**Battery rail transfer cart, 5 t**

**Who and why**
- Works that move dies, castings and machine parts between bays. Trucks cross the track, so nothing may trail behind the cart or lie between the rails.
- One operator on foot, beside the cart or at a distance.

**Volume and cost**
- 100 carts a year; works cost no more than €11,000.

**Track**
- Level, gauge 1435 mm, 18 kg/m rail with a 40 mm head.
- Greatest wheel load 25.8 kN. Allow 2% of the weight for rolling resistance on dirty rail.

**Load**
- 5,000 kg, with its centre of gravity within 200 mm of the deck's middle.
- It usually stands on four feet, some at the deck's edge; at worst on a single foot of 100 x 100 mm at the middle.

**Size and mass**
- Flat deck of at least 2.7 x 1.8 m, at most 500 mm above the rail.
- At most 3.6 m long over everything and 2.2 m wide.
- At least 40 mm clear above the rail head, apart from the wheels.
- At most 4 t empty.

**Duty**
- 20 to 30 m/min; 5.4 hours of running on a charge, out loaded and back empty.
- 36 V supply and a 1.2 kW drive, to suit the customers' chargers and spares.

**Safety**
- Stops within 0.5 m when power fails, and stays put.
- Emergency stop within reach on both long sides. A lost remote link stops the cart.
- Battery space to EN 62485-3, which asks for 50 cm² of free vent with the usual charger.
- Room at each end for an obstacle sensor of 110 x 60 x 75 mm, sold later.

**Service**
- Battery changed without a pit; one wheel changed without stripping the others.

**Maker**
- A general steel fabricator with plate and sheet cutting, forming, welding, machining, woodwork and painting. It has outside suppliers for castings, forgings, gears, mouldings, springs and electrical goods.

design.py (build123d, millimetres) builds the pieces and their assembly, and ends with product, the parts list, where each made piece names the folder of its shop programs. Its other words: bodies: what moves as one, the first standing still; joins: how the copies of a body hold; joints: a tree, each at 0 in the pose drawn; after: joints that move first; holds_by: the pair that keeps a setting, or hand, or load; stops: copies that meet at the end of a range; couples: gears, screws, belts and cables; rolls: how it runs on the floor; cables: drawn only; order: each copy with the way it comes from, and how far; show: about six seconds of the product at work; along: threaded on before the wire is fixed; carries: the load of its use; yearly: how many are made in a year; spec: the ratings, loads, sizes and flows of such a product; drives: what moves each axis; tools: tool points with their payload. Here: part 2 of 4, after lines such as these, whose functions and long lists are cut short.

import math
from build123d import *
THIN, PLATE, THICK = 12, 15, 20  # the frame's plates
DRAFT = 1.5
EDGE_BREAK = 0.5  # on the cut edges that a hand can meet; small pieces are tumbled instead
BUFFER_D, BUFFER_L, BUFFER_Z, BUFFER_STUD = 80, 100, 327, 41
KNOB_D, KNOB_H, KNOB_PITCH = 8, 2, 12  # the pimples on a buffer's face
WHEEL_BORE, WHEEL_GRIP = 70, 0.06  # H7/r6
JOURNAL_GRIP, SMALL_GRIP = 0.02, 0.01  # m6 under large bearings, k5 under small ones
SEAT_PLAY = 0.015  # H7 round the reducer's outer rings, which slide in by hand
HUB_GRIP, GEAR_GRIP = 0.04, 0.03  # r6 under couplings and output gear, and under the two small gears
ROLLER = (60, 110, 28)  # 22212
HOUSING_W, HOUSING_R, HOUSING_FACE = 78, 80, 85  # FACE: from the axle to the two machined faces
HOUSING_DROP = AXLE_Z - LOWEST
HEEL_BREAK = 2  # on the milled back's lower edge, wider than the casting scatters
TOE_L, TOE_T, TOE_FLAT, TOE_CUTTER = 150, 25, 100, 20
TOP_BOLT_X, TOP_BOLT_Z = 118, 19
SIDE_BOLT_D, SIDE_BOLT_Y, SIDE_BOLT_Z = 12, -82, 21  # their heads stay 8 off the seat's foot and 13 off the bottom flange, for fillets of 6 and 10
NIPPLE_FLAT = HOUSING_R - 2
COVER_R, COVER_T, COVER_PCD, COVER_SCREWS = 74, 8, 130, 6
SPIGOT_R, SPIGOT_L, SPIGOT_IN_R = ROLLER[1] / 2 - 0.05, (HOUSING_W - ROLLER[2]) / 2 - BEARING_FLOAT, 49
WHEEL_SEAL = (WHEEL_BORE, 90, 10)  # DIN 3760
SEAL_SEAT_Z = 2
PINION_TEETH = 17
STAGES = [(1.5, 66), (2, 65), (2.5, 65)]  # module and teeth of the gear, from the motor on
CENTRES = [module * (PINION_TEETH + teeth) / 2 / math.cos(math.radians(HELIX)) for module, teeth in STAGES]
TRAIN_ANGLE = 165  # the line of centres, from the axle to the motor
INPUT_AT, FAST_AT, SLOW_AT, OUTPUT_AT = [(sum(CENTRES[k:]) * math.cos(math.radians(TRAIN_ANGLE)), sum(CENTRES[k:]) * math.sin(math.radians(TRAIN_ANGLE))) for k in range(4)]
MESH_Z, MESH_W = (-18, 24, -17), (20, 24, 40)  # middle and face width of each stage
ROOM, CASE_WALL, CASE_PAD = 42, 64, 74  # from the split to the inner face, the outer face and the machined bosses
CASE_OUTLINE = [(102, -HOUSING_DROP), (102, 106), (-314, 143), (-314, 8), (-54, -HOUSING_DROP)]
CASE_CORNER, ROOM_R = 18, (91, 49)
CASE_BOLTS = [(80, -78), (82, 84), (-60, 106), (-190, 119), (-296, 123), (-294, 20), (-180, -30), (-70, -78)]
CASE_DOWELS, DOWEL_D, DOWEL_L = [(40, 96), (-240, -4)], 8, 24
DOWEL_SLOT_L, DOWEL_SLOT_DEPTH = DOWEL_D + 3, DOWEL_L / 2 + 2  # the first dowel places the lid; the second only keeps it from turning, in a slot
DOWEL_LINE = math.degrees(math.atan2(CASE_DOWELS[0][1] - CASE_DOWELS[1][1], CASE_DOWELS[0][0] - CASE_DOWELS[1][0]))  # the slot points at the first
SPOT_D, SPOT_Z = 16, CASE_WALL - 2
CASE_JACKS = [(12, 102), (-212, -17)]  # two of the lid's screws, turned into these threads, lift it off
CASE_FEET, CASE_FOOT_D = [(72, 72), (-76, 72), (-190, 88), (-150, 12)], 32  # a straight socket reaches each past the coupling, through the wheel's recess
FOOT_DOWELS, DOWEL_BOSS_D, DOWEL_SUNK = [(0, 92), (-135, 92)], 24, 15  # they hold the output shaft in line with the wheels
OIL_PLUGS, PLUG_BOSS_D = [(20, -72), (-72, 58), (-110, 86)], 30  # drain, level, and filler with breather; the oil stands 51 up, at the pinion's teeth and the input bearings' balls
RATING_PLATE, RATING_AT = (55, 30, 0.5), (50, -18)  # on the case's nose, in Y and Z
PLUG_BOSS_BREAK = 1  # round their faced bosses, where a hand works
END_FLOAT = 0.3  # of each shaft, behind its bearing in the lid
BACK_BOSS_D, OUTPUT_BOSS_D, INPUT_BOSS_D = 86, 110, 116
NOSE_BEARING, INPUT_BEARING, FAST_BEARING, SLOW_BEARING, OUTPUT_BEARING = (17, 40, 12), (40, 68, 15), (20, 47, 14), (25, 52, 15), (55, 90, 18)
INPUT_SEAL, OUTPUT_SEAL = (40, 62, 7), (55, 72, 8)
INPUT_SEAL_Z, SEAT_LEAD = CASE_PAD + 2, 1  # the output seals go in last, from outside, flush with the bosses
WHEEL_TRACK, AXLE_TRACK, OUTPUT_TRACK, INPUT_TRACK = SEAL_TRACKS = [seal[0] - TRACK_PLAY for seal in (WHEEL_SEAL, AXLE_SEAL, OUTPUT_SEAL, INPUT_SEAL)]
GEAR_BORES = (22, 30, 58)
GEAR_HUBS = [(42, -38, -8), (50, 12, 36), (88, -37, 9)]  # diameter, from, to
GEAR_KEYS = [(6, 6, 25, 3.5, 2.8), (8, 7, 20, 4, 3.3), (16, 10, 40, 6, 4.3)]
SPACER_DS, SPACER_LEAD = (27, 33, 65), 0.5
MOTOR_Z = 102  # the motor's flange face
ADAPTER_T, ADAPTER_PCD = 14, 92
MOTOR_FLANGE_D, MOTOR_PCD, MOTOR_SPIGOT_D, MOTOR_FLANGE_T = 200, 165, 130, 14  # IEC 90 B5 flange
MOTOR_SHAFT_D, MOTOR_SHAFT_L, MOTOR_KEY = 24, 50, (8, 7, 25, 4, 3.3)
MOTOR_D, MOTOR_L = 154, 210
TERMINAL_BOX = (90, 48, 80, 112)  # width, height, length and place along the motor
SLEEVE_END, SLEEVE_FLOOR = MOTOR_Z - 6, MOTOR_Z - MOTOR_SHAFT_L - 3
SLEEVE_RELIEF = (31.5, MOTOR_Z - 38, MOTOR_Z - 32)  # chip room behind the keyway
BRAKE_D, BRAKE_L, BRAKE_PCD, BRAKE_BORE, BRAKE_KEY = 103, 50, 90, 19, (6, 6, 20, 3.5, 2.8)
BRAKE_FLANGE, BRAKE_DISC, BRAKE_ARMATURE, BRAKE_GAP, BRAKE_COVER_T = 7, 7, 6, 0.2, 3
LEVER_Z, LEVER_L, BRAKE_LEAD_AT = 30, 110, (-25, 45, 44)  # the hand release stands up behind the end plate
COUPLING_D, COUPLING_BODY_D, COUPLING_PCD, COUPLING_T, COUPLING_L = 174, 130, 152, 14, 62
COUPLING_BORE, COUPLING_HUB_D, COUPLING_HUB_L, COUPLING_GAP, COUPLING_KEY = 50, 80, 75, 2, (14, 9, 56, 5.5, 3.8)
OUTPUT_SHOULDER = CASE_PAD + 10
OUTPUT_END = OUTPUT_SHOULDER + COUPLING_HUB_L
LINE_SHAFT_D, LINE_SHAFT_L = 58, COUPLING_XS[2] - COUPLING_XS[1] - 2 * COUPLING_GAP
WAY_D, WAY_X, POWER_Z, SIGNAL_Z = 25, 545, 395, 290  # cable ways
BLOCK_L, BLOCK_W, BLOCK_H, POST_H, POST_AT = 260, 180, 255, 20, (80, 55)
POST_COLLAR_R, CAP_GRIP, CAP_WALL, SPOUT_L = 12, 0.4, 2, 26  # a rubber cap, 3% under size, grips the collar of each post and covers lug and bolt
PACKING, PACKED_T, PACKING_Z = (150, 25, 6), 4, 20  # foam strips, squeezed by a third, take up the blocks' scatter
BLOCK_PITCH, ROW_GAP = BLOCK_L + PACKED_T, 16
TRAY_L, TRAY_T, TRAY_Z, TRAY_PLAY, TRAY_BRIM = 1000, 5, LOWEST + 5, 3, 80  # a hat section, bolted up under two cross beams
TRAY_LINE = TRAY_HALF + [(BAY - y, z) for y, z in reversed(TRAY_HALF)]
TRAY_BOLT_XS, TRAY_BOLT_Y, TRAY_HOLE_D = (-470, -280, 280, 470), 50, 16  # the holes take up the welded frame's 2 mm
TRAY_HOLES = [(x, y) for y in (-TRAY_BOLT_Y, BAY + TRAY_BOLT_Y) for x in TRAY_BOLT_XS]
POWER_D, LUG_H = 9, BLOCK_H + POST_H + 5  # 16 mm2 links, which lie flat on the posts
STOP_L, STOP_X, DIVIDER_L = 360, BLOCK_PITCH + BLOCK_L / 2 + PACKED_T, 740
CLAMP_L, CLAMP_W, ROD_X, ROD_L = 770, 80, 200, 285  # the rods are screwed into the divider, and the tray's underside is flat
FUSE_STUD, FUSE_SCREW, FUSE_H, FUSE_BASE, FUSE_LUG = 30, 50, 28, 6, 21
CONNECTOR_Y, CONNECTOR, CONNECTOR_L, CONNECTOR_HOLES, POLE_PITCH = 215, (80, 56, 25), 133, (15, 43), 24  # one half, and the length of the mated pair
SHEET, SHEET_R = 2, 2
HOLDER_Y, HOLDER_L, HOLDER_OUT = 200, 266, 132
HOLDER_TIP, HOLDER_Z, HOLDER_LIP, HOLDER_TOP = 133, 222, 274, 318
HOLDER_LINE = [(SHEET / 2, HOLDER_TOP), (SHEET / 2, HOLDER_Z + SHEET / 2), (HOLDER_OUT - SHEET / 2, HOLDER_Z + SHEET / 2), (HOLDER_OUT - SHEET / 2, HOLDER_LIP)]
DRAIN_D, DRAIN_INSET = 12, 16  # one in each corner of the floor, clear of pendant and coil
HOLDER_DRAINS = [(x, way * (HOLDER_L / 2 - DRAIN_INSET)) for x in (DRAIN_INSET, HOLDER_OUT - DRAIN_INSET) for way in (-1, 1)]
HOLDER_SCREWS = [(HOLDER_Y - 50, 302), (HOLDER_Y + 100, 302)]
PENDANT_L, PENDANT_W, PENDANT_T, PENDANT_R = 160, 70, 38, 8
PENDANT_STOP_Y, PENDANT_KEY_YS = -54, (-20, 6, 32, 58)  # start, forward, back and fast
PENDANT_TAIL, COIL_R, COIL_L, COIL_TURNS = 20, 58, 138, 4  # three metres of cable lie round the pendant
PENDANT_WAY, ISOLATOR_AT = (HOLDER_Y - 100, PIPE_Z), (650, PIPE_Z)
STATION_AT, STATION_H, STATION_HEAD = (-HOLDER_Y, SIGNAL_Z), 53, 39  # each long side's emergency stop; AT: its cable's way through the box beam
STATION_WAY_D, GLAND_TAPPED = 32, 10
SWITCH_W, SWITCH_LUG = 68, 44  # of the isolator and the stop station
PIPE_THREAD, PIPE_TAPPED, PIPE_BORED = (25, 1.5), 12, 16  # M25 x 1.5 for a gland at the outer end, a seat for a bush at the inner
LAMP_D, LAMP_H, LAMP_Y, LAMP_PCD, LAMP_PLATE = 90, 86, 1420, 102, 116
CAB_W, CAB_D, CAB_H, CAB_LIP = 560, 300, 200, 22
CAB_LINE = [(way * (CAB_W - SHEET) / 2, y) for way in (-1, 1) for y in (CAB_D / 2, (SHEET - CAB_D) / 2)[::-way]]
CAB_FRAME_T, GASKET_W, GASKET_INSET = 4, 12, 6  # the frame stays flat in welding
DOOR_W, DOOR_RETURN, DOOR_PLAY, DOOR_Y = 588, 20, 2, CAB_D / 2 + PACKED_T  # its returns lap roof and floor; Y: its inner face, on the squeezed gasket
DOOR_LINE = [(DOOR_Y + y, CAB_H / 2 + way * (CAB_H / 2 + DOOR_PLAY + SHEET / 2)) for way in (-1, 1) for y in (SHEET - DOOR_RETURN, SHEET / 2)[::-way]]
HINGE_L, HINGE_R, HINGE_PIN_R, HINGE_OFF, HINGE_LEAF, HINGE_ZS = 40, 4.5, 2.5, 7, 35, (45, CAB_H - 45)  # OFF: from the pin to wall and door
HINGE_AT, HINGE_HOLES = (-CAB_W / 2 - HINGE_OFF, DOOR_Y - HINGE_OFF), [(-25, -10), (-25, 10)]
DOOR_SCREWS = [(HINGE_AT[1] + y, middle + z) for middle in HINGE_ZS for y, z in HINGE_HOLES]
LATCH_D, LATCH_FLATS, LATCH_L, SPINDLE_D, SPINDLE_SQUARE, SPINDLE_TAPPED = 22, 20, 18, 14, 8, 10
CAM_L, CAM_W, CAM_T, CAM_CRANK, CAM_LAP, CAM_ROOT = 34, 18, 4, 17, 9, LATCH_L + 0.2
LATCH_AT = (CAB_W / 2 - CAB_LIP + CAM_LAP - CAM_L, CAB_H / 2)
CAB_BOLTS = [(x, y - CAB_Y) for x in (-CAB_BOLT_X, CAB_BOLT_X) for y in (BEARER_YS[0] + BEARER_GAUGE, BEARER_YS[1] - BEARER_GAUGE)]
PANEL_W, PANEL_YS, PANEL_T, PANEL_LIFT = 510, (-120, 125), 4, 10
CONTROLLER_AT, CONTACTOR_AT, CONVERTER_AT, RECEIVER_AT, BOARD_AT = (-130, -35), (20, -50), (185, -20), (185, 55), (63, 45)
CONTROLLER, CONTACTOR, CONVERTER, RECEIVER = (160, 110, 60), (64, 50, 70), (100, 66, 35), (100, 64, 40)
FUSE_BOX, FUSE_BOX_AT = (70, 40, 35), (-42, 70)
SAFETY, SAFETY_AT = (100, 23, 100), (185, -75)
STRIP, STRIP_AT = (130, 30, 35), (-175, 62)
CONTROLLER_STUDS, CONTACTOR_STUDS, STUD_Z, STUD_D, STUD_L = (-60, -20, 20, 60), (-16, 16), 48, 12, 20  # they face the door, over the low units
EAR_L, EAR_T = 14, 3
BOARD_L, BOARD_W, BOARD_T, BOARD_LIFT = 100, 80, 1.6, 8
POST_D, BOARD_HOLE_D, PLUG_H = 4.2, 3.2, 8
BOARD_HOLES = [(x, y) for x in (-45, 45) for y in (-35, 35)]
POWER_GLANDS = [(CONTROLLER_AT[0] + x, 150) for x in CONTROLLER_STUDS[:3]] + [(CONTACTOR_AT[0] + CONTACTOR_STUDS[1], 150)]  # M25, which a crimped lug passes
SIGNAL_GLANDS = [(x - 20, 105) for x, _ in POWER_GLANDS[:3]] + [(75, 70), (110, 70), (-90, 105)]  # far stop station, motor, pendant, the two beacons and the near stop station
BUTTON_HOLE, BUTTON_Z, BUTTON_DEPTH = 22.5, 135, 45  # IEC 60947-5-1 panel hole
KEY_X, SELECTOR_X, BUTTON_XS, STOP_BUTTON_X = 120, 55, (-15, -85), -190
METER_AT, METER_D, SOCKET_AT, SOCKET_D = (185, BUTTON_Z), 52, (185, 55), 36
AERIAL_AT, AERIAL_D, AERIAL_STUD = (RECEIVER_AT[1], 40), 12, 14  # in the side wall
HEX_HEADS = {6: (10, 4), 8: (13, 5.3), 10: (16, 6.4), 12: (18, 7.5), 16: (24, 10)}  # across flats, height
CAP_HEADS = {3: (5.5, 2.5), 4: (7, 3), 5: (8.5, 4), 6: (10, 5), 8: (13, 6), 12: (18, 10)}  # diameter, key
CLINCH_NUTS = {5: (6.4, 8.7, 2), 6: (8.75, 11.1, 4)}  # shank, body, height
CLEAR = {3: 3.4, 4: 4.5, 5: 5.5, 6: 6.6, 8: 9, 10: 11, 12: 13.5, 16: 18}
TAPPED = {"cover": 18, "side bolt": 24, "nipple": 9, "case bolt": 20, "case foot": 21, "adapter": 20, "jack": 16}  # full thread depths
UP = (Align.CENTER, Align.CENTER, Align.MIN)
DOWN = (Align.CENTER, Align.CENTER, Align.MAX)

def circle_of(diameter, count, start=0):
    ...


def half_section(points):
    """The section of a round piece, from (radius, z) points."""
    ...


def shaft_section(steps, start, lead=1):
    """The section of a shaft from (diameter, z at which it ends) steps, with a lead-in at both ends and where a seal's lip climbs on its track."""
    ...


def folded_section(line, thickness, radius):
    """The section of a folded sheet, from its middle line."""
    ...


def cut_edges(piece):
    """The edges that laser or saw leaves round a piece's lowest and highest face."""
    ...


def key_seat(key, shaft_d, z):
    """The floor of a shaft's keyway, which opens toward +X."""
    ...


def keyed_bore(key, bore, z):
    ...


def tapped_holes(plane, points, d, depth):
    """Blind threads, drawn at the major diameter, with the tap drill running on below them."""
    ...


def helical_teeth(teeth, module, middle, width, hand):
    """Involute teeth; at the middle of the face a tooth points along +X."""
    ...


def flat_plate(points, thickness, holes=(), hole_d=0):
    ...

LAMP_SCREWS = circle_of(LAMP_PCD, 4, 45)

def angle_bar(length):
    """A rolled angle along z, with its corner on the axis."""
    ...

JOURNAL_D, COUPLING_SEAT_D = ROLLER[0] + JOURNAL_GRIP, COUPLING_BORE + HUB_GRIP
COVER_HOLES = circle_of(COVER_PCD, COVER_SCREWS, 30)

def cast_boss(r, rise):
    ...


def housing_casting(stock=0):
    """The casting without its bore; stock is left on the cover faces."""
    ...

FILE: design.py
def make_bearing_housing():
    with BuildPart() as housing:
        add(housing_casting())
        with Locations((-HOUSING_FACE, HOUSING_FACE, 0)):
            Box(400, 400, 400, align=(Align.MIN, Align.MAX, Align.CENTER), mode=Mode.INTERSECT)
        with BuildSketch(), Locations((TOE_L, HOUSING_FACE - TOE_T - TOE_CUTTER / 2)):
            SlotCenterToCenter(2 * (TOE_L - TOE_FLAT), TOE_CUTTER)
        extrude(amount=HOUSING_W, both=True, mode=Mode.SUBTRACT)  # flat for the washers
        with BuildSketch(), Locations((-HOUSING_FACE, -HOUSING_DROP)):
            RegularPolygon(HEEL_BREAK, 4)
        extrude(amount=HOUSING_W, both=True, mode=Mode.SUBTRACT)
        bore, face = ROLLER[1] / 2, HOUSING_W / 2
        revolve(half_section([(0, -face), (bore + 1, -face), (bore, 1 - face), (bore, face - 1), (bore + 1, face), (0, face)]), Axis.Z, mode=Mode.SUBTRACT)
        for way in (-1, 1):
            add(tapped_holes(Plane((0, 0, way * face), x_dir=(1, 0, 0), z_dir=(0, 0, way)), COVER_HOLES, 8, TAPPED["cover"]), mode=Mode.SUBTRACT)
            add(tapped_holes(Plane((-HOUSING_FACE, SIDE_BOLT_Y, way * SIDE_BOLT_Z), z_dir=(-1, 0, 0)), [(0, 0)], SIDE_BOLT_D, TAPPED["side bolt"]), mode=Mode.SUBTRACT)
            with Locations(Plane((TOP_BOLT_X, HOUSING_FACE, way * TOP_BOLT_Z), z_dir=(0, 1, 0))):
                Hole(CLEAR[16] / 2, TOE_T)
        with Locations(Plane((NIPPLE_FLAT, 0, 0), z_dir=(1, 0, 0))):
            Cylinder(8, 10, align=UP, mode=Mode.SUBTRACT)
            Hole(10 / 2, TAPPED["nipple"])  # M10 x 1
            Hole(9 / 2, NIPPLE_FLAT - bore + 2)
    return housing.part


COVER_OUTSIDE = [(SPIGOT_R - 1, -SPIGOT_L), (SPIGOT_R, 1 - SPIGOT_L), (SPIGOT_R, 0), (COVER_R, 0), (COVER_R, COVER_T - 1), (COVER_R - 1, COVER_T)]
BLIND_INSIDE = [(SPIGOT_IN_R, -SPIGOT_L), (SPIGOT_IN_R - 1, -5), (SPIGOT_IN_R - 4, -2)]  # as cast
SEAL_INSIDE = [(SPIGOT_IN_R, -SPIGOT_L), (SPIGOT_IN_R, SEAL_SEAT_Z - 12), (WHEEL_SEAL[1] / 2 + 1, SEAL_SEAT_Z - 12), (WHEEL_SEAL[1] / 2, SEAL_SEAT_Z - 11), (WHEEL_SEAL[1] / 2, SEAL_SEAT_Z), (WHEEL_BORE / 2 + 1, SEAL_SEAT_Z), (WHEEL_BORE / 2 + 1, COVER_T)]


def cover(inside):
    with BuildPart() as lid:
        revolve(half_section(COVER_OUTSIDE + inside[::-1]), Axis.Z)
        with Locations(*COVER_HOLES):
            Hole(CLEAR[8] / 2)
    return lid.part


def make_blind_cover():
    return cover(BLIND_INSIDE + [(0, BLIND_INSIDE[-1][1]), (0, COVER_T)])


def make_seal_cover():
    return cover(SEAL_INSIDE)


LINE_SHAFT_STEPS = [(COUPLING_SEAT_D, COUPLING_HUB_L - LINE_SHAFT_L / 2), (LINE_SHAFT_D, LINE_SHAFT_L / 2 - COUPLING_HUB_L), (COUPLING_SEAT_D, LINE_SHAFT_L / 2)]
LINE_KEY_Z = (LINE_SHAFT_L - COUPLING_HUB_L) / 2


def make_transmission_shaft():
    with BuildPart() as shaft:
        revolve(shaft_section(LINE_SHAFT_STEPS, -LINE_SHAFT_L / 2), Axis.Z)
        for way in (-1, 1):
            extrude(key_seat(COUPLING_KEY, COUPLING_BORE, way * LINE_KEY_Z), amount=COUPLING_KEY[1], mode=Mode.SUBTRACT)
    return shaft.part


# ================================================================ reducer
def case_outside(way, bosses, stock=0):
    """The outside of one half of the gearcase as cast, on that side of the split; stock is left on the split and on the bosses."""
    with BuildPart() as half:
        with BuildSketch(Plane.XY.offset(-way * stock)) as outline:
            Polygon(*CASE_OUTLINE, align=None)
            fillet(outline.vertices(), CASE_CORNER)
            if stock:
                offset(amount=stock * math.tan(math.radians(DRAFT)))
        extrude(amount=way * (CASE_WALL + stock), taper=DRAFT)
        fillet(half.faces().sort_by(Axis.Z)[-1 if way > 0 else 0].edges(), 4)
        for (x, y), d in bosses:
            with Locations(Plane((x, y, way * CASE_WALL), z_dir=(0, 0, way))):
                add(cast_boss(d / 2 + 1, CASE_PAD - CASE_WALL + stock))
    return half.part


def case_room(way, stock=0):
    """The cored room for the gears."""
    with BuildPart(mode=Mode.PRIVATE) as room:
        extrude(Plane.XY.offset(-way * stock) * room_outline(stock * math.tan(math.radians(DRAFT))), amount=way * (ROOM + 2 + stock), taper=DRAFT)
        fillet(room.faces().sort_by(Axis.Z)[-1 if way > 0 else 0].edges(), 4)
    return room.part


def room_outline(spread):
    big, small = ROOM_R[0] + spread, ROOM_R[1] + spread
    open_angle = math.acos((big - small) / sum(CENTRES))
    turn = math.radians(TRAIN_ANGLE)

    def on(centre, radius, angle):
        return centre[0] + radius * math.cos(turn + angle), centre[1] + radius * math.sin(turn + angle)

    with BuildSketch() as outline:
        with BuildLine():
            rear = ThreePointArc(on(OUTPUT_AT, big, open_angle), on(OUTPUT_AT, big, math.pi), on(OUTPUT_AT, big, -open_angle))
            front = ThreePointArc(on(INPUT_AT, small, -open_angle), on(INPUT_AT, small, 0), on(INPUT_AT, small, open_angle))
            Line(rear @ 1, front @ 0)
            Line(front @ 1, rear @ 0)
        make_face()
    return outline.sketch


def bearing_bores(bearing, play=0):
    """A blind seat, as (diameter, depth from the split): the bearing, and a relief behind its inner ring."""
    depth = ROOM + bearing[2] + play
    return [(bearing[1] + SEAT_PLAY, depth), (bearing[1] - 8, depth + 1.5)]


def shared_bores(play):
    output = [bearing_bores(OUTPUT_BEARING, play)[0], (OUTPUT_SEAL[1], CASE_PAD)]
    return [(OUTPUT_AT, output), (SLOW_AT, bearing_bores(SLOW_BEARING, play)), (FAST_AT, bearing_bores(FAST_BEARING, play))]


CASE_BORES = shared_bores(0) + [(INPUT_AT, bearing_bores(NOSE_BEARING))]
LID_BORES = shared_bores(END_FLOAT) + [(INPUT_AT, [(INPUT_BEARING[1] + SEAT_PLAY, CASE_PAD)])]
CASE_BOSSES = [(OUTPUT_AT, BACK_BOSS_D)] + [(at, DOWEL_BOSS_D) for at in FOOT_DOWELS] + [(at, CASE_FOOT_D) for at in CASE_FEET]
LID_BOSSES = [(OUTPUT_AT, OUTPUT_BOSS_D), (INPUT_AT, INPUT_BOSS_D)] + [(at, PLUG_BOSS_D) for at in OIL_PLUGS]
ADAPTER_HOLES = circle_of(ADAPTER_PCD, 4, TRAIN_ANGLE + 45)
ADAPTER_SCREWS = [(INPUT_AT[0] + x, INPUT_AT[1] + y) for x, y in ADAPTER_HOLES]


def case_half(way, bosses, bores):
    with BuildPart() as half:
        add(case_outside(way, bosses))
        add(case_room(way), mode=Mode.SUBTRACT)
        for (x, y), steps in bores:
            with Locations(Plane((x, y, 0), z_dir=(0, 0, way))):
                for d, depth in steps:
                    Cylinder(d / 2, depth, align=UP, mode=Mode.SUBTRACT)
                with Locations((0, 0, ROOM)):
                    Cone(steps[0][0] / 2 + 3, steps[0][0] / 2, 3, align=UP, mode=Mode.SUBTRACT)  # lead-in
        with Locations(Plane((*OUTPUT_AT, way * CASE_PAD), z_dir=(0, 0, way))):
            Cone(OUTPUT_SEAL[1] / 2, OUTPUT_SEAL[1] / 2 + SEAT_LEAD, SEAT_LEAD, align=DOWN, mode=Mode.SUBTRACT)
        with Locations(*CASE_DOWELS):
            Hole(DOWEL_D / 2)
    return half.part


def make_gearcase():
    with BuildPart() as case:
        add(case_half(-1, CASE_BOSSES, CASE_BORES))
        add(tapped_holes(Plane.XY, CASE_BOLTS, 8, TAPPED["case bolt"] + 2), mode=Mode.SUBTRACT)
        add(tapped_holes(Plane((0, 0, -CASE_PAD), x_dir=(1, 0, 0), z_dir=(0, 0, -1)), [(x, -y) for x, y in CASE_FEET], 12, TAPPED["case foot"]), mode=Mode.SUBTRACT)
        with Locations(*[(x, y, -CASE_PAD) for x, y in FOOT_DOWELS]):
            Cylinder(DOWEL_D / 2, DOWEL_SUNK + 2, align=UP, mode=Mode.SUBTRACT)
    return case.part


def make_gearcase_lid():
    with BuildPart() as lid:
        add(case_half(1, LID_BOSSES, LID_BORES))
        chamfer([edge for edge in lid.edges().group_by(Axis.Z)[-1] if edge.radius < PLUG_BOSS_D], PLUG_BOSS_BREAK)
        with BuildSketch(), Locations(CASE_DOWELS[1]):
            SlotOverall(DOWEL_SLOT_L, DOWEL_D, rotation=DOWEL_LINE)
        extrude(amount=DOWEL_SLOT_DEPTH, mode=Mode.SUBTRACT)
        with Locations(Plane.XY.offset(SPOT_Z)), Locations(*CASE_BOLTS):
            Hole(CLEAR[8] / 2)
            Cylinder(SPOT_D / 2, CASE_PAD, align=UP, mode=Mode.SUBTRACT)
        with Locations(Plane.XY.offset(CASE_PAD)), Locations(*OIL_PLUGS):
            Hole(16 / 2, CASE_PAD - ROOM)  # M16 x 1.5
        add(tapped_holes(Plane.XY.offset(CASE_PAD), ADAPTER_SCREWS, 8, TAPPED["adapter"]), mode=Mode.SUBTRACT)
        with Locations(*CASE_JACKS):
            Hole(8 / 2)  # M8
            with Locations((0, 0, TAPPED["jack"])):
                Cylinder(CLEAR[8] / 2, CASE_PAD, align=UP, mode=Mode.SUBTRACT)
    return lid.part


def make_rating_plate():
    with BuildPart() as plate:
        with BuildSketch():
            RectangleRounded(*RATING_PLATE[:2], 2)
        extrude(amount=RATING_PLATE[2])
    return plate.part


ADAPTER_PILOT_Z, ADAPTER_FLOOR = ROOM + INPUT_BEARING[2] + END_FLOAT, MOTOR_Z - 4
ADAPTER_OUTSIDE = [(INPUT_BEARING[1] / 2 - 1.05, ADAPTER_PILOT_Z), (INPUT_BEARING[1] / 2 - 0.05, ADAPTER_PILOT_Z + 1), (INPUT_BEARING[1] / 2 - 0.05, CASE_PAD), (INPUT_BOSS_D / 2, CASE_PAD),
                   (INPUT_BOSS_D / 2 + 12, MOTOR_Z - ADAPTER_T), (MOTOR_FLANGE_D / 2, MOTOR_Z - ADAPTER_T), (MOTOR_FLANGE_D / 2, MOTOR_Z)]
ADAPTER_INSIDE = [(MOTOR_SPIGOT_D / 2 + 1, MOTOR_Z), (MOTOR_SPIGOT_D / 2, MOTOR_Z - 1), (MOTOR_SPIGOT_D / 2, ADAPTER_FLOOR), (INPUT_SEAL[1] / 2 + 1, ADAPTER_FLOOR), (INPUT_SEAL[1] / 2, ADAPTER_FLOOR - 1),
                  (INPUT_SEAL[1] / 2, INPUT_SEAL_Z), (INPUT_SEAL[1] / 2 - 3, INPUT_SEAL_Z), (INPUT_SEAL[1] / 2 - 3, ADAPTER_PILOT_Z)]
ADAPTER_HEAD_Z = ADAPTER_FLOOR - 9
MOTOR_BOLTS = circle_of(MOTOR_PCD, 4, 45)


def make_motor_adapter():
    with BuildPart() as adapter:
        revolve(half_section(ADAPTER_OUTSIDE + ADAPTER_INSIDE), Axis.Z)
        chamfer(adapter.edges().filter_by(GeomType.CIRCLE).group_by(SortBy.RADIUS)[-1], EDGE_BREAK)
        with Locations(Plane.XY.offset(ADAPTER_FLOOR)), Locations(*ADAPTER_HOLES):
            CounterBoreHole(CLEAR[8] / 2, 7.5, ADAPTER_FLOOR - ADAPTER_HEAD_Z)
        with Locations(*MOTOR_BOLTS):
            Hole(10 / 2, 2 * MOTOR_Z)  # M10
    return adapter.part


def pinion_span(stage):
    return MESH_Z[stage] - MESH_W[stage] / 2 - 1, MESH_Z[stage] + MESH_W[stage] / 2 + 1


def key_z(stage):
    return (GEAR_HUBS[stage][1] + GEAR_HUBS[stage][2]) / 2


def journal(bearing):
    return bearing[0] + (JOURNAL_GRIP if bearing[0] > 50 else SMALL_GRIP)


INPUT_STEPS = [(journal(NOSE_BEARING), -ROOM), (21, ROOM - 6), (47, ROOM), (journal(INPUT_BEARING), ROOM + INPUT_BEARING[2]), (INPUT_TRACK, SLEEVE_END)]
FAST_STEPS = [(journal(FAST_BEARING), GEAR_HUBS[0][1] + 0.5), (GEAR_BORES[0] + GEAR_GRIP, GEAR_HUBS[0][2]), (28, ROOM), (journal(FAST_BEARING), ROOM + FAST_BEARING[2])]
SLOW_STEPS = [(journal(SLOW_BEARING), -ROOM), (33, pinion_span(2)[0]), (36, GEAR_HUBS[1][1]), (GEAR_BORES[1] + GEAR_GRIP, GEAR_HUBS[1][2] - 0.5), (journal(SLOW_BEARING), ROOM + SLOW_BEARING[2])]
OUTPUT_STEPS = [(COUPLING_SEAT_D, -OUTPUT_SHOULDER), (OUTPUT_TRACK, -ROOM - OUTPUT_BEARING[2]), (journal(OUTPUT_BEARING), GEAR_HUBS[2][1] + 0.5), (GEAR_BORES[2] + HUB_GRIP, GEAR_HUBS[2][2]), (65, ROOM),
                (journal(OUTPUT_BEARING), ROOM + OUTPUT_BEARING[2]), (OUTPUT_TRACK, OUTPUT_SHOULDER), (COUPLING_SEAT_D, OUTPUT_END)]
OUTPUT_KEY_Z = OUTPUT_END - COUPLING_HUB_L / 2


def pinion_shaft(steps, start, stage):
    with BuildPart() as shaft:
        revolve(shaft_section(steps, start), Axis.Z)
        add(helical_teeth(PINION_TEETH, STAGES[stage][0], MESH_Z[stage], MESH_W[stage] + 2, 1))  # right-handed
        if stage:
            extrude(key_seat(GEAR_KEYS[stage - 1], GEAR_BORES[stage - 1], key_z(stage - 1)), amount=GEAR_KEYS[stage - 1][1], mode=Mode.SUBTRACT)
    return shaft.part


def make_input_pinion():
    relief, low, high = SLEEVE_RELIEF
    with BuildPart() as pinion:
        add(pinion_shaft(INPUT_STEPS, -ROOM - NOSE_BEARING[2], 0))
        bore = MOTOR_SHAFT_D / 2
        revolve(half_section([(0, SLEEVE_FLOOR), (bore, SLEEVE_FLOOR), (bore, low), (relief / 2, low), (relief / 2, high), (bore, high), (bore, SLEEVE_END - 1), (bore + 1, SLEEVE_END), (0, SLEEVE_END)]), Axis.Z, mode=Mode.SUBTRACT)
        extrude(keyed_bore(MOTOR_KEY, MOTOR_SHAFT_D, high), amount=SLEEVE_END - high, mode=Mode.SUBTRACT)
    return pinion.part


def make_fast_layshaft():
    return pinion_shaft(FAST_STEPS, -ROOM - FAST_BEARING[2], 1)


def make_slow_layshaft():
    return pinion_shaft(SLOW_STEPS, -ROOM - SLOW_BEARING[2], 2)


def make_output_shaft():
    with BuildPart() as shaft:
        revolve(shaft_section(OUTPUT_STEPS, -OUTPUT_END), Axis.Z)
        extrude(key_seat(GEAR_KEYS[2], GEAR_BORES[2], key_z(2)), amount=GEAR_KEYS[2][1], mode=Mode.SUBTRACT)
        for way in (-1, 1):
            extrude(key_seat(COUPLING_KEY, COUPLING_BORE, way * OUTPUT_KEY_Z), amount=COUPLING_KEY[1], mode=Mode.SUBTRACT)
    return shaft.part


def gear(stage):
    (module, teeth), (hub, low, high), bore = STAGES[stage], GEAR_HUBS[stage], GEAR_BORES[stage] / 2
    with BuildPart() as wheel:
        add(helical_teeth(teeth, module, MESH_Z[stage], MESH_W[stage], -1))  # left-handed
        with Locations((0, 0, low)):
            Cylinder(hub / 2, high - low, align=UP)
        revolve(half_section([(0, low), (bore + 1, low), (bore, low + 1), (bore, high - 1), (bore + 1, high), (0, high)]), Axis.Z, mode=Mode.SUBTRACT)
        extrude(keyed_bore(GEAR_KEYS[stage], GEAR_BORES[stage], low), amount=high - low, mode=Mode.SUBTRACT)
    return wheel.part


def make_first_gear():
    return gear(0)


def make_second_gear():
    return gear(1)


def make_output_gear():
    return gear(2)


def ring(inside, outside, length, bore_lead=0, rim_lead=0):
    with BuildPart() as bush:
        Cylinder(outside / 2, length, align=UP)
        Hole(inside / 2)
        for d, lead in ((inside, bore_lead), (outside, rim_lead)):
            if lead:
                chamfer([edge for edge in bush.edges().filter_by(GeomType.CIRCLE) if abs(edge.radius - d / 2) < 0.01], lead)
    return bush.part


SPACERS = [(FAST_BEARING[0] + 0.2, SPACER_DS[0], ROOM + GEAR_HUBS[0][1]), (SLOW_BEARING[0] + 0.2, SPACER_DS[1], ROOM - GEAR_HUBS[1][2]), (OUTPUT_BEARING[0] + 0.2, SPACER_DS[2], ROOM + GEAR_HUBS[2][1])]


def make_fast_spacer():
    return ring(*SPACERS[0], SPACER_LEAD)


def make_slow_spacer():
    return ring(*SPACERS[1], SPACER_LEAD)


def make_output_spacer():
    return ring(*SPACERS[2], SPACER_LEAD)


def meshed(angle, teeth):
    """The angle of a pinion whose gear stands at that angle."""
    return TRAIN_ANGLE + 180 + ((TRAIN_ANGLE - angle) * teeth + 180) / PINION_TEETH


OUTPUT_ANGLE = 90
SLOW_ANGLE = meshed(OUTPUT_ANGLE, STAGES[2][1])
FAST_ANGLE = meshed(SLOW_ANGLE, STAGES[1][1])
INPUT_ANGLE = meshed(FAST_ANGLE, STAGES[0][1])


# ================================================================ motor, brake and couplings, bought
BRAKE_SCREWS = circle_of(BRAKE_PCD, 3, 30)
MOTOR_KEY_Z, BRAKE_KEY_Z = -19, MOTOR_L + BRAKE_FLANGE + BRAKE_KEY[2] / 2
MOTOR_LEADS = [(TERMINAL_BOX[0] / 2 + 16, MOTOR_D / 2 + 24, TERMINAL_BOX[3] + way * 18) for way in (-1, 1)]
MOTOR_SIGNALS = [(way * BRAKE_LEAD_AT[0], MOTOR_D / 2 + 24, TERMINAL_BOX[3] + TERMINAL_BOX[2] / 2 + 14) for way in (1, -1)]  # from the brake, and to the cabinet


def make_motor_stator():
    body, flange, spigot = MOTOR_D / 2, MOTOR_FLANGE_D / 2, MOTOR_SPIGOT_D / 2 - 0.02
    with BuildPart() as stator:
        with BuildSketch(Plane.XZ) as section:
            Polygon((12.6, -3.5), (spigot - 0.5, -3.5), (spigot, -3), (spigot, 0), (flange, 0), (flange, MOTOR_FLANGE_T - 2), (flange - 2, MOTOR_FLANGE_T), (body - 7, MOTOR_FLANGE_T), (body - 7, 46), (body, 52),
                    (body, MOTOR_L - 24), (body + 5, MOTOR_L - 24), (body + 5, MOTOR_L - 4), (body + 1, MOTOR_L), (12.6, MOTOR_L), (12.6, MOTOR_L - 18),
                    (body - 12, MOTOR_L - 18), (body - 12, 145), (51, 145), (51, 45), (body - 16, 45), (body - 16, 18), (12.6, 18), align=None)
        revolve(axis=Axis.Z)
        with BuildSketch(Plane((0, body - 8, TERMINAL_BOX[3]), x_dir=(1, 0, 0), z_dir=(0, 1, 0))):
            RectangleRounded(TERMINAL_BOX[0], TERMINAL_BOX[2], 8)
        extrude(amount=TERMINAL_BOX[1] + 4)
        with Locations(*[Plane(at, z_dir=(1, 0, 0)) for at in MOTOR_LEADS]):
            Cylinder(12, 18, align=DOWN)  # glands
        with Locations(*MOTOR_SIGNALS):
            Cylinder(9, 16, align=DOWN)
        with Locations(*MOTOR_BOLTS):
            Hole(CLEAR[10] / 2, MOTOR_FLANGE_T)
        with Locations(Plane.XY.offset(MOTOR_L)), Locations(*BRAKE_SCREWS):
            Hole(5 / 2, 15)  # M5
    return stator.part


def make_motor_rotor():
    steps = [(MOTOR_SHAFT_D - 0.02, -4), (25, 28), (76, 46), (100, 144), (76, 156), (56, 184), (25, MOTOR_L + BRAKE_FLANGE), (BRAKE_BORE, MOTOR_L + 34)]
    with BuildPart() as rotor:
        revolve(shaft_section(steps, -MOTOR_SHAFT_L), Axis.Z)
        extrude(key_seat(MOTOR_KEY, MOTOR_SHAFT_D, MOTOR_KEY_Z), amount=MOTOR_KEY[1], mode=Mode.SUBTRACT)
        extrude(key_seat(BRAKE_KEY, BRAKE_BORE, BRAKE_KEY_Z), amount=BRAKE_KEY[1], mode=Mode.SUBTRACT)
    return rotor.part


BRAKE_COIL_Z = BRAKE_FLANGE + BRAKE_DISC + BRAKE_ARMATURE + BRAKE_GAP


def make_brake_body():
    with BuildPart() as body:
        Cylinder(BRAKE_D / 2, BRAKE_FLANGE, align=UP)
        with Locations(*BRAKE_SCREWS):
            Cylinder(4.5, BRAKE_L, align=UP)
        with Locations((0, 0, BRAKE_COIL_Z)):
            Cylinder(BRAKE_D / 2, BRAKE_L - BRAKE_COIL_Z, align=UP)
        Hole(15.5)
        with Locations(*BRAKE_SCREWS):
            Hole(CLEAR[5] / 2)
    return body.part


def make_brake_armature():
    with BuildPart() as plate:
        Cylinder(BRAKE_D / 2 - 0.5, BRAKE_ARMATURE, align=UP)
        Hole(15.5)
        with Locations(*BRAKE_SCREWS):
            Hole(4.7)
    return plate.part


def make_brake_disc():
    with BuildPart() as disc:
        Cylinder(BRAKE_PCD / 2 - 5.5, BRAKE_DISC, align=UP)
        Cylinder(15, BRAKE_KEY[2], align=UP)
        extrude(keyed_bore(BRAKE_KEY, BRAKE_BORE, 0), amount=BRAKE_KEY[2], mode=Mode.SUBTRACT)
    return disc.part


def make_brake_lever():
    """The hand release: a yoke on two pivots draws the armature back, and latches there."""
    r = BRAKE_D / 2
    with BuildPart() as lever:
        with BuildSketch():
            Circle(r + 5)
            Circle(r + 2, mode=Mode.SUBTRACT)
            with Locations((0, -8)):
                Rectangle(3 * r, 2 * r, align=(Align.CENTER, Align.MIN), mode=Mode.INTERSECT)
        extrude(amount=7, both=True)
        with Locations(*[Plane((way * r, 0, 0), z_dir=(way, 0, 0)) for way in (-1, 1)]):
            Cylinder(5, 8, align=UP)
        with Locations(Plane((0, r + 3, 0), z_dir=(0, 1, 0))):
            Cylinder(4, LEVER_L - r - 3, align=UP)
        with Locations((0, LEVER_L, 0)):
            Sphere(10)
    return lever.part


def make_brake_cover():
    with BuildPart() as lid:
        Cylinder(BRAKE_D / 2, BRAKE_COVER_T, align=UP)
        Cone(34, 30, 14, align=UP)
        with Locations(*BRAKE_SCREWS):
            Hole(CLEAR[5] / 2)
    return lid.part


COUPLING_BOLTS, COUPLING_HOLE_D = circle_of(COUPLING_PCD, 6), 10.2


def coupling_teeth(play):
    with BuildSketch() as teeth:
        Polygon(*[(r * math.cos(math.radians(a)), r * math.sin(math.radians(a))) for k in range(24) for r, a in ((47 + play, 15 * k - 5), (53 + play, 15 * k - 2), (53 + play, 15 * k + 2), (47 + play, 15 * k + 5))], align=None)
    return teeth.sketch


def coupling_bore():
    with BuildPart(mode=Mode.PRIVATE) as bore:
        extrude(keyed_bore(COUPLING_KEY, COUPLING_BORE, 0), amount=COUPLING_GAP + COUPLING_HUB_L)
        with Locations((0, 0, COUPLING_GAP + COUPLING_HUB_L)):
            Cone(COUPLING_BORE / 2, COUPLING_BORE / 2 + 0.5, 0.5, align=DOWN)
    return bore.part


def make_coupling_hub():
    with BuildPart() as hub:
        with Locations((0, 0, COUPLING_GAP)):
            Cylinder(COUPLING_HUB_D / 2, COUPLING_HUB_L, align=UP)
        extrude(Plane.XY.offset(28) * coupling_teeth(0), amount=20)
        add(coupling_bore(), mode=Mode.SUBTRACT)
    return hub.part


def make_coupling_flange():
    """The rigid half. With one at each end, the transmission shaft hangs in two tooth hinges, which locate it."""
    with BuildPart() as half:
        Cylinder(COUPLING_D / 2, COUPLING_T, align=UP)
        Cylinder(COUPLING_HUB_D / 2, COUPLING_GAP + COUPLING_HUB_L, align=UP)
        fillet([edge for edge in half.edges().filter_by(GeomType.CIRCLE).group_by(Axis.Z)[1] if edge.radius < COUPLING_PCD / 2], 8)
        add(coupling_bore(), mode=Mode.SUBTRACT)
        with Locations(*COUPLING_BOLTS):
            Hole(COUPLING_HOLE_D / 2)
    return half.part


def make_coupling_sleeve():
    body, lip = COUPLING_BODY_D / 2, COUPLING_HUB_D / 2 + 0.1
    with BuildPart() as sleeve:
        revolve(half_section([(55, 0), (COUPLING_D / 2, 0), (COUPLING_D / 2, COUPLING_T), (body, COUPLING_T), (body, COUPLING_L - 3), (body - 3, COUPLING_L), (lip, COUPLING_L), (lip, 24), (55, 24)]), Axis.Z)
        extrude(coupling_teeth(0.1), amount=50, mode=Mode.SUBTRACT)
        with Locations(*COUPLING_BOLTS):
            Hole(COUPLING_HOLE_D / 2)
    return sleeve.part


# ================================================================ battery
def make_battery_tray():
    with BuildPart() as tray:
        extrude(folded_section(TRAY_LINE, TRAY_T, TRAY_T), amount=TRAY_L / 2, both=True)
        brims = tray.edges().filter_by(Axis.Z).group_by(Axis.X)
        chamfer([*cut_edges(tray), *brims[0], *brims[-1]], EDGE_BREAK)
        with Locations(Plane.XZ), Locations(*[(y, x) for x, y in TRAY_HOLES]):
            Hole(TRAY_HOLE_D / 2)
    return tray.part


def make_battery_stop():
    return angle_bar(STOP_L)


def make_battery_divider():
    with BuildPart() as bar:
        Box(ROW_GAP, ROW_GAP, DIVIDER_L)
        with Locations(Plane.XZ), Locations((0, -ROD_X), (0, ROD_X)):
            Hole(8 / 2)  # M8
    return bar.part


def make_battery_clamp():
    with BuildPart() as bar:
        with BuildSketch():
            RectangleRounded(CLAMP_L, CLAMP_W, 8)
        extrude(amount=THIN)
        with Locations((-ROD_X, 0), (ROD_X, 0)):
            Hole(CLEAR[8] / 2)
    return bar.part


def make_battery():
    with BuildPart() as block:
        with BuildSketch():
            RectangleRounded(BLOCK_L, BLOCK_W, 10)
        extrude(amount=BLOCK_H - 25)
        chamfer(block.edges().group_by(Axis.Z)[0], 4)
        chamfer(block.edges().group_by(Axis.Z)[-1], 2)  # the lid's seam
        with BuildSketch(Plane.XY.offset(BLOCK_H - 25)):
            RectangleRounded(BLOCK_L, BLOCK_W, 10)
        extrude(amount=25)
        with Locations((-POST_AT[0], POST_AT[1], BLOCK_H), (*POST_AT, BLOCK_H)):
            Cylinder(POST_COLLAR_R, 6, align=UP)
            Cylinder(8, POST_H, align=UP)
        with Locations((0, 0, BLOCK_H)), GridLocations(70, 0, 3, 1):
            Cylinder(14, 3, align=UP)  # valves
    return block.part


def make_post_cap():
    """The link leaves by the spout, toward +X."""
    spout = Plane((0, 0, LUG_H - BLOCK_H), z_dir=(1, 0, 0))
    room = LUG_H - BLOCK_H + POWER_D / 2 + 1
    with BuildPart() as cap:
        Cylinder(POST_COLLAR_R + CAP_WALL, room + CAP_WALL, align=UP)
        fillet(cap.edges().group_by(Axis.Z)[-1], 1)
        with Locations(spout):
            Cylinder(POWER_D / 2 + CAP_WALL - 0.2, SPOUT_L, align=UP)
            Cylinder(POWER_D / 2 + 0.2, SPOUT_L, align=UP, mode=Mode.SUBTRACT)
        Cylinder(POST_COLLAR_R - CAP_GRIP, room, align=UP, mode=Mode.SUBTRACT)
    return cap.part

def make_battery_packing():
    with BuildPart() as strip:
        Box(*PACKING, align=UP)
    return strip.part


def make_fuse():
    with BuildPart() as holder:
        Box(2 * FUSE_SCREW + 16, 36, FUSE_BASE, align=UP)
        Box(2 * FUSE_STUD + 20, 30, FUSE_H - 14, align=UP)
        Box(34, 22, FUSE_H - 4, align=UP)
        with Locations((-FUSE_STUD, 0), (FUSE_STUD, 0)):
            Cylinder(7, FUSE_H, align=UP)
        with Locations((-FUSE_SCREW, 0), (FUSE_SCREW, 0)):
            Hole(CLEAR[5] / 2)
    return holder.part


def make_fuse_cover():
    """Clips over link and studs, and is notched for the two leads."""
    length, width = 2 * FUSE_STUD + 20, 30
    with BuildPart() as lid:
        with Locations((0, 0, FUSE_BASE)):
            Box(length + 2 * CAP_WALL, width + 2 * CAP_WALL, FUSE_H - FUSE_BASE + 2 * CAP_WALL, align=UP)
        fillet(lid.edges().group_by(Axis.Z)[-1], 1.5)
        Box(length, width, FUSE_H + CAP_WALL, align=UP, mode=Mode.SUBTRACT)
        with Locations((FUSE_STUD, width / 2), (-length / 2, 0)):
            Box(POWER_D + 3, POWER_D + 3, FUSE_LUG + POWER_D / 2 + 1, align=UP, mode=Mode.SUBTRACT)
    return lid.part


def connector_nose():
    length, width, height = CONNECTOR
    with BuildSketch(Plane.YZ.offset(CONNECTOR_L - length)) as nose:
        with Locations((0, height / 2)):
            RectangleRounded(width - 6, height - 6, 3)
    return extrude(nose.sketch, amount=2 * length - CONNECTOR_L, mode=Mode.PRIVATE)


def make_traction_socket():
    with BuildPart() as socket:
        Box(*CONNECTOR, align=(Align.MIN, Align.CENTER, Align.MIN))
        fillet(socket.edges().filter_by(Axis.X), 3)
        add(connector_nose(), mode=Mode.SUBTRACT)
        with Locations(*[(along, 0) for along in CONNECTOR_HOLES]):
            Hole(CLEAR[6] / 2)
    return socket.part


def make_traction_plug():
    with BuildPart() as plug:
        with Locations((CONNECTOR[0], 0)):
            Box(CONNECTOR_L - CONNECTOR[0], *CONNECTOR[1:], align=(Align.MIN, Align.CENTER, Align.MIN))
        fillet(plug.edges().filter_by(Axis.X), 3)
        add(connector_nose())
    return plug.part


# ================================================================ fittings
def make_holder_trough():
    with BuildPart() as trough:
        extrude(folded_section(HOLDER_LINE, SHEET, SHEET_R), amount=HOLDER_L / 2, both=True)
        for (y, z), d in [(at, CLEAR[6]) for at in HOLDER_SCREWS] + [(PENDANT_WAY, PIPE_THREAD[0] + 1)]:
            with Locations(Plane((0, z, HOLDER_Y - y), z_dir=(1, 0, 0))):
                Hole(d / 2, 2 * SHEET)
        with Locations(*[Plane((x, HOLDER_Z, z), z_dir=(0, -1, 0)) for x, z in HOLDER_DRAINS]):
            Hole(DRAIN_D / 2, SHEET)
    return trough.part


def make_holder_cheek():
    return flat_plate([(0, HOLDER_TIP), (4, HOLDER_TIP), (HOLDER_OUT, HOLDER_Z), (HOLDER_OUT, HOLDER_LIP), (80, HOLDER_LIP), (45, HOLDER_TOP), (0, HOLDER_TOP)], SHEET)


def make_pendant():
    with BuildPart() as pendant:
        Box(PENDANT_W, PENDANT_L, PENDANT_T, align=UP)
        fillet(pendant.edges(), PENDANT_R)
        with Locations((0, PENDANT_STOP_Y, PENDANT_T)):
            Cylinder(10, 6, align=UP)
            with Locations((0, 0, 6)):
                Cone(17, 14, 8, align=UP)  # stop button
        with Locations(*[(0, y, PENDANT_T) for y in PENDANT_KEY_YS]):
            Cylinder(11, 7, align=UP)
        with Locations(Plane((0, -PENDANT_L / 2, PENDANT_T / 2), z_dir=(0, -1, 0))):
            Cone(14, 9, PENDANT_TAIL, align=UP)
    return pendant.part


def switch_box(height):
    """A box with two lugs, which its cable enters from behind."""
    with BuildPart() as box:
        with BuildSketch():
            RectangleRounded(SWITCH_W, SWITCH_W, 10)
        extrude(amount=height)
        with BuildSketch():
            SlotOverall(2 * SWITCH_LUG + 18, 22)
        extrude(amount=5)
        with Locations((-SWITCH_LUG, 0), (SWITCH_LUG, 0)):
            Hole(CLEAR[6] / 2)
    return box.part


def make_isolator():
    with BuildPart() as switch:
        add(switch_box(30))
        Cylinder(24, 38, align=UP)
        Box(52, 12, 52, align=UP)
    return switch.part


def make_station_box():
    with BuildPart() as box:
        add(switch_box(STATION_H))
        with Locations((0, 0, STATION_H)):
            Hole(22 / 2, 15)
        Cylinder(20 / 2, GLAND_TAPPED, align=UP, mode=Mode.SUBTRACT)  # M20 x 1.5
    return box.part


def make_buffer():
    r, face = BUFFER_D / 2, BUFFER_L - KNOB_H
    with BuildPart() as buffer:
        with BuildSketch(Plane.XZ) as section:
            waists = [point for z in (BUFFER_L / 3, 2 * BUFFER_L / 3) for point in ((r, z - 6), (r - 7, z), (r, z + 6))]
            Polygon((0, -BUFFER_STUD), (7, -BUFFER_STUD), (8, 1 - BUFFER_STUD), (8, 0), (r, 0), *waists, (r, face), (0, face), align=None)
            fillet([v for v in section.vertices() if v.X > r - 8 and 1 < v.Y < face - 1], 3)
            fillet(section.vertices().sort_by_distance((r, face, 0))[0], 8)
        revolve(axis=Axis.Z)
        with Locations(*[(x, y, face) for k in range(3) for x, y in circle_of(2 * k * KNOB_PITCH, max(6 * k, 1))]):
            Cone(KNOB_D / 2, KNOB_D / 2 - 1, KNOB_H, align=UP)
    return buffer.part


def make_beacon():
    r = LAMP_D / 2
    with BuildPart() as lamp:
        with BuildSketch(Plane.XZ) as section:
            Polygon((0, 0), (r, 0), (r, 30), (r - 2, 30), (r - 4, LAMP_H), (0, LAMP_H), align=None)
            fillet(section.vertices().sort_by_distance((r, LAMP_H, 0))[0], 10)
        revolve(axis=Axis.Z)
        with Locations(*LAMP_SCREWS):
            Cylinder(8, 4, align=UP)
            Hole(CLEAR[5] / 2, 4)
    return lamp.part


def make_cable_bush():
    with BuildPart() as bush:
        revolve(half_section([(10, 3), (16, 3), (16, 0), (WAY_D / 2, 0), (WAY_D / 2, 1 - PLATE), (WAY_D / 2 - 1, -PLATE), (10, -PLATE)]), Axis.Z)
    return bush.part


# ================================================================ cabinet
def make_cabinet_shell():
    with BuildPart() as shell:
        extrude(Plane.XY.offset(SHEET) * folded_section(CAB_LINE, SHEET, SHEET_R), amount=CAB_H - 2 * SHEET, dir=(0, 0, 1))
        rear, hinged, far = Plane.XZ.offset(CAB_D / 2), Plane.YZ.offset(-CAB_W / 2), Plane.YZ.offset(CAB_W / 2)
        for wall, holes, d in ((rear, POWER_GLANDS, 25.5), (rear, SIGNAL_GLANDS, 20.5), (hinged, DOOR_SCREWS, CLINCH_NUTS[5][0]), (far, [AERIAL_AT], AERIAL_D + 0.5)):
            with Locations(wall), Locations(*holes):
                Cylinder(d / 2, 4 * SHEET, mode=Mode.SUBTRACT)
    return shell.part


def make_cabinet_roof():
    with BuildPart() as roof:
        Box(CAB_W, CAB_D, SHEET, align=UP)
        fillet(roof.edges().filter_by(Axis.Z).group_by(Axis.Y)[0], SHEET + SHEET_R)
    return roof.part


def cabinet_band(inset, width, thickness):
    """A closed band round the cabinet's mouth, that far in from its outline."""
    with BuildPart() as band:
        with BuildSketch(), Locations((0, CAB_H / 2)):
            Rectangle(CAB_W - 2 * inset, CAB_H - 2 * inset)
            RectangleRounded(CAB_W - 2 * (inset + width), CAB_H - 2 * (inset + width), 3, mode=Mode.SUBTRACT)
        extrude(amount=thickness)
    return band.part


def make_cabinet_frame():
    """The flat face, all round, on which the gasket seals."""
    return cabinet_band(SHEET, CAB_LIP - SHEET, CAB_FRAME_T)


def make_door_gasket():
    return cabinet_band(GASKET_INSET, GASKET_W, PACKING[2])


def make_cabinet_floor():
    with BuildPart() as floor:
        add(make_cabinet_roof())
        chamfer(floor.edges().group_by(Axis.Z)[0], EDGE_BREAK)
        with Locations(*CAB_BOLTS):
            Hole(CLEAR[6] / 2)
    return floor.part


DOOR_ROW = (METER_AT[0], KEY_X, SELECTOR_X, *BUTTON_XS, STOP_BUTTON_X)
BUTTON_HOLES = [(x, BUTTON_Z) for x in DOOR_ROW[1:]]


def latch_section(play):
    with BuildSketch() as section:
        Circle((LATCH_D + play) / 2)
        Rectangle(2 * LATCH_D, LATCH_FLATS + play, mode=Mode.INTERSECT)
    return section.sketch


def make_cabinet_door():
    """X points out of the cabinet, Y up and Z across."""
    face = Plane((DOOR_Y + SHEET, 0, 0), x_dir=(0, 0, 1), z_dir=(-1, 0, 0))
    with BuildPart() as door:
        extrude(folded_section(DOOR_LINE, SHEET, SHEET_R), amount=DOOR_W / 2, both=True)
        with BuildSketch(face):
            for holes, d in ((BUTTON_HOLES, BUTTON_HOLE), ([METER_AT], METER_D + 0.5), ([SOCKET_AT], SOCKET_D + 0.5)):
                with Locations(*holes):
                    Circle(d / 2)
            with Locations(LATCH_AT):
                add(latch_section(0.4))
        extrude(amount=SHEET, mode=Mode.SUBTRACT)
    return door.part


def make_hinge_leaf():
    """The half that is screwed to the cabinet's wall, with the pin."""
    with BuildPart() as leaf:
        with BuildSketch():
            Circle(HINGE_R)
            Rectangle(HINGE_OFF, HINGE_R, align=(Align.MIN, Align.MAX))
        extrude(amount=HINGE_L / 2, both=True)
        Box(4 * HINGE_OFF, 4 * HINGE_OFF, HINGE_L / 2, mode=Mode.SUBTRACT)
        Cylinder(HINGE_PIN_R, HINGE_L)
        with Locations((HINGE_OFF, 0, 0)):
            Box(SHEET, HINGE_LEAF, HINGE_L, align=(Align.MAX, Align.MAX, Align.CENTER))
        with Locations(Plane.YZ), Locations(*HINGE_HOLES):
            Hole(CLEAR[5] / 2)
    return leaf.part


def make_hinge_knuckle():
    """The half that is welded to the door."""
    with BuildPart() as knuckle:
        with BuildSketch():
            Circle(HINGE_R)
            Rectangle(2 * HINGE_PIN_R, HINGE_OFF, align=(Align.CENTER, Align.MIN))
            Circle(HINGE_PIN_R + 0.05, mode=Mode.SUBTRACT)
        extrude(amount=HINGE_L / 4 - 0.05, both=True)
    return knuckle.part


def make_latch_barrel():
    with BuildPart() as barrel:
        extrude(latch_section(0), amount=-LATCH_L)
        Cone(14, 12, 5, align=UP)
        Hole(SPINDLE_D / 2 + 0.05)
    return barrel.part


def make_latch_spindle():
    with BuildPart() as spindle:
        with Locations((0, 0, -CAM_ROOT)):
            Cylinder(SPINDLE_D / 2, CAM_ROOT, align=UP)
            Box(SPINDLE_SQUARE, SPINDLE_SQUARE, CAM_T - 0.2, align=DOWN)
        Box(SPINDLE_SQUARE, SPINDLE_SQUARE, 8, align=UP)  # for the key
        with Locations(Plane((0, 0, 0.2 - CAM_ROOT - CAM_T), z_dir=(0, 0, -1))):
            Hole(6 / 2, SPINDLE_TAPPED)  # M6
    return spindle.part


def make_latch_cam():
    """Cranked forward to the frame's back; its ramps draw the door onto the gasket."""
    grip = SHEET + PACKED_T + CAB_FRAME_T
    with BuildPart() as cam:
        with BuildSketch(Plane.XZ):
            Polygon((-CAM_W / 2, -CAM_ROOT), (-CAM_W / 2, -CAM_ROOT - CAM_T), (CAM_CRANK + CAM_T, -CAM_ROOT - CAM_T), (CAM_CRANK + CAM_T, -grip - CAM_T),
                    (CAM_L, -grip - CAM_T), (CAM_L, -grip), (CAM_CRANK, -grip), (CAM_CRANK, -CAM_ROOT), align=None)
        extrude(amount=CAM_W / 2, both=True)
        toe = cam.faces().sort_by(Axis.Z)[-1]
        chamfer(toe.edges().sort_by(Axis.X)[1:], 6, 3, reference=toe)
        Box(SPINDLE_SQUARE + 0.1, SPINDLE_SQUARE + 0.1, 4 * LATCH_L, mode=Mode.SUBTRACT)
    return cam.part


def ear_holes(size, at=(0, 0)):
    return [(at[0] + way * (size[0] + EAR_L) / 2, at[1] + y) for way in (-1, 1) for y in ((-40, 40) if size[1] > 100 else (0,))]


UNITS = {"Controller": (CONTROLLER, CONTROLLER_AT), "Contactor": (CONTACTOR, CONTACTOR_AT), "Converter": (CONVERTER, CONVERTER_AT), "Radio receiver": (RECEIVER, RECEIVER_AT),
         "Fuse box": (FUSE_BOX, FUSE_BOX_AT), "Safety relay": (SAFETY, SAFETY_AT), "Terminal strip": (STRIP, STRIP_AT)}
UNIT_SCREWS = [hole for unit in UNITS.values() for hole in ear_holes(*unit)]
BOARD_POSTS = [(BOARD_AT[0] + x, BOARD_AT[1] + y) for x, y in BOARD_HOLES]


def make_mounting_plate():
    with BuildPart() as plate:
        with BuildSketch():
            with Locations((0, sum(PANEL_YS) / 2)):
                RectangleRounded(PANEL_W, PANEL_YS[1] - PANEL_YS[0], 5)
        extrude(amount=PANEL_T)
        for holes, d in ((CAB_BOLTS, CLINCH_NUTS[6][0]), (UNIT_SCREWS, 4), (BOARD_POSTS, POST_D)):
            with Locations(*holes):
                Hole(d / 2)
    return plate.part


def make_relay_board():
    with BuildPart() as board:
        Box(BOARD_L, BOARD_W, BOARD_T, align=UP)
        with Locations(*BOARD_HOLES):
            Hole(BOARD_HOLE_D / 2)
    return board.part


def boxed_unit(size, studs=(), fins=0):
    """A bought electrical unit with mounting ears; its small terminals are on top, and its studs in front."""
    length, width, height = size
    with BuildPart() as unit:
        Box(length + 2 * EAR_L, width, EAR_T, align=UP)
        with BuildSketch():
            RectangleRounded(length, width - 2, 5)
        extrude(amount=height)
        if studs:
            with Locations(*[Plane((x, width / 2 - 1, STUD_Z), z_dir=(0, 1, 0)) for x in studs]):
                Cylinder(9, 4, align=UP)
                Cylinder(STUD_D / 2, STUD_L, align=UP)
        if fins:
            with Locations((0, 8, height)), GridLocations((length - 30) / fins, 0, fins, 1):
                Box(4, width / 3, 6, align=DOWN, mode=Mode.SUBTRACT)
        with Locations(*ear_holes(size)):
            Hole(CLEAR[4] / 2)
    return unit.part


def make_controller():
    return boxed_unit(CONTROLLER, CONTROLLER_STUDS, 12)


def make_contactor():
    return boxed_unit(CONTACTOR, CONTACTOR_STUDS)


def make_converter():
    return boxed_unit(CONVERTER, fins=8)


def make_receiver():
    return boxed_unit(RECEIVER)


def make_fuse_box():
    return boxed_unit(FUSE_BOX)


def make_safety_relay():
    return boxed_unit(SAFETY)


def make_terminal_strip():
    return boxed_unit(STRIP)


def panel_head(barrel, front, depth=14, grip=None):
    """What goes into the door from outside; front: its (radius, z) outline above the door."""
    with BuildPart() as head:
        revolve(half_section([(0, -depth), (barrel / 2, -depth), (barrel / 2, 0), *front, (0, front[-1][1])]), Axis.Z)
        if grip:
            Box(*grip, align=UP)
    return head.part


def make_stop_button():
    return panel_head(22, [(15, 0), (15, 11), (10, 11), (10, 20), (20, 22), (20, 33), (15, 39)])


def make_push_button():
    return panel_head(22, [(15, 0), (15, 11), (11.5, 11), (11, 13)])


def make_selector():
    return panel_head(22, [(15, 0), (15, 9), (11.5, 9), (11.5, 12)], grip=(7, 26, 25))


def make_key_switch():
    return panel_head(22, [(15, 0), (15, 9), (9.5, 9), (9.5, 13)], grip=(2.5, 20, 40))


def make_battery_meter():
    return panel_head(METER_D, [(29, 0), (29, 5), (25, 6), (24, 4)], BUTTON_DEPTH)


def make_charging_socket():
    return panel_head(SOCKET_D, [(24, 0), (24, 5), (20, 5), (20, 22), (18, 24)], BUTTON_DEPTH)


def make_aerial():
    return panel_head(AERIAL_D, [(22, 0), (22, 8), (16, 15)], AERIAL_STUD)


def make_contact_block():
    with BuildPart() as block:
        Cylinder(14.5, 14, align=DOWN)
        with Locations((0, 0, -14)):
            Box(30, 40, BUTTON_DEPTH - SHEET - 14, align=DOWN)
        Hole(22 / 2, 13)
    return block.part


def cable_gland(d, bore, flats, height):
    with BuildPart() as gland:
        revolve(half_section([(bore / 2, -9), (d / 2, -9), (d / 2, 0), (d / 2 + 1, 0), (d / 2 + 1, height - 7), (d / 2 - 2, height), (bore / 2, height)]), Axis.Z)
        for z, rise in ((0, 6), (10, 9)):
            with BuildSketch(Plane.XY.offset(z)):
                RegularPolygon(flats / 2, 6, major_radius=False)
                Circle(bore / 2, mode=Mode.SUBTRACT)
            extrude(amount=rise)
    return gland.part


# ================================================================ standard parts
def hexagon(flats, height, bore=0):
    with BuildPart() as prism:
        with BuildSketch():
            RegularPolygon(flats / 2, 6, major_radius=False)
        extrude(amount=height)
        r = flats / 2
        revolve(half_section([(0, 0), (1.2 * r, 0), (1.2 * r, height - 0.115 * r), (r, height), (0, height)]), Axis.Z, mode=Mode.INTERSECT)
        if bore:
            Hole(bore / 2)
    return prism.part


def hex_bolt(d, length):
    with BuildPart() as bolt:
        add(hexagon(*HEX_HEADS[d]))
        Cylinder(d / 2, length, align=DOWN)
        chamfer(bolt.edges().group_by(Axis.Z)[0], 0.6)
    return bolt.part


def cap_screw(d, length):
    head, key = CAP_HEADS[d]
    with BuildPart() as screw:
        Cylinder(head / 2, d, align=UP)
        chamfer(screw.edges().group_by(Axis.Z)[-1], d / 10)
        Cylinder(d / 2, length, align=DOWN)
        with BuildSketch(Plane.XY.offset(d)):
            RegularPolygon(key / 2, 6, major_radius=False)
        extrude(amount=-0.55 * d, mode=Mode.SUBTRACT)
    return screw.part


def set_screw(d, length):
    with BuildPart() as screw:
        Cylinder(d / 2, length, align=DOWN)
        chamfer(screw.edges().group_by(Axis.Z)[0], 0.6)
        with BuildSketch():
            RegularPolygon(d / 4, 6, major_radius=False)
        extrude(amount=-0.52 * d, mode=Mode.SUBTRACT)
    return screw.part
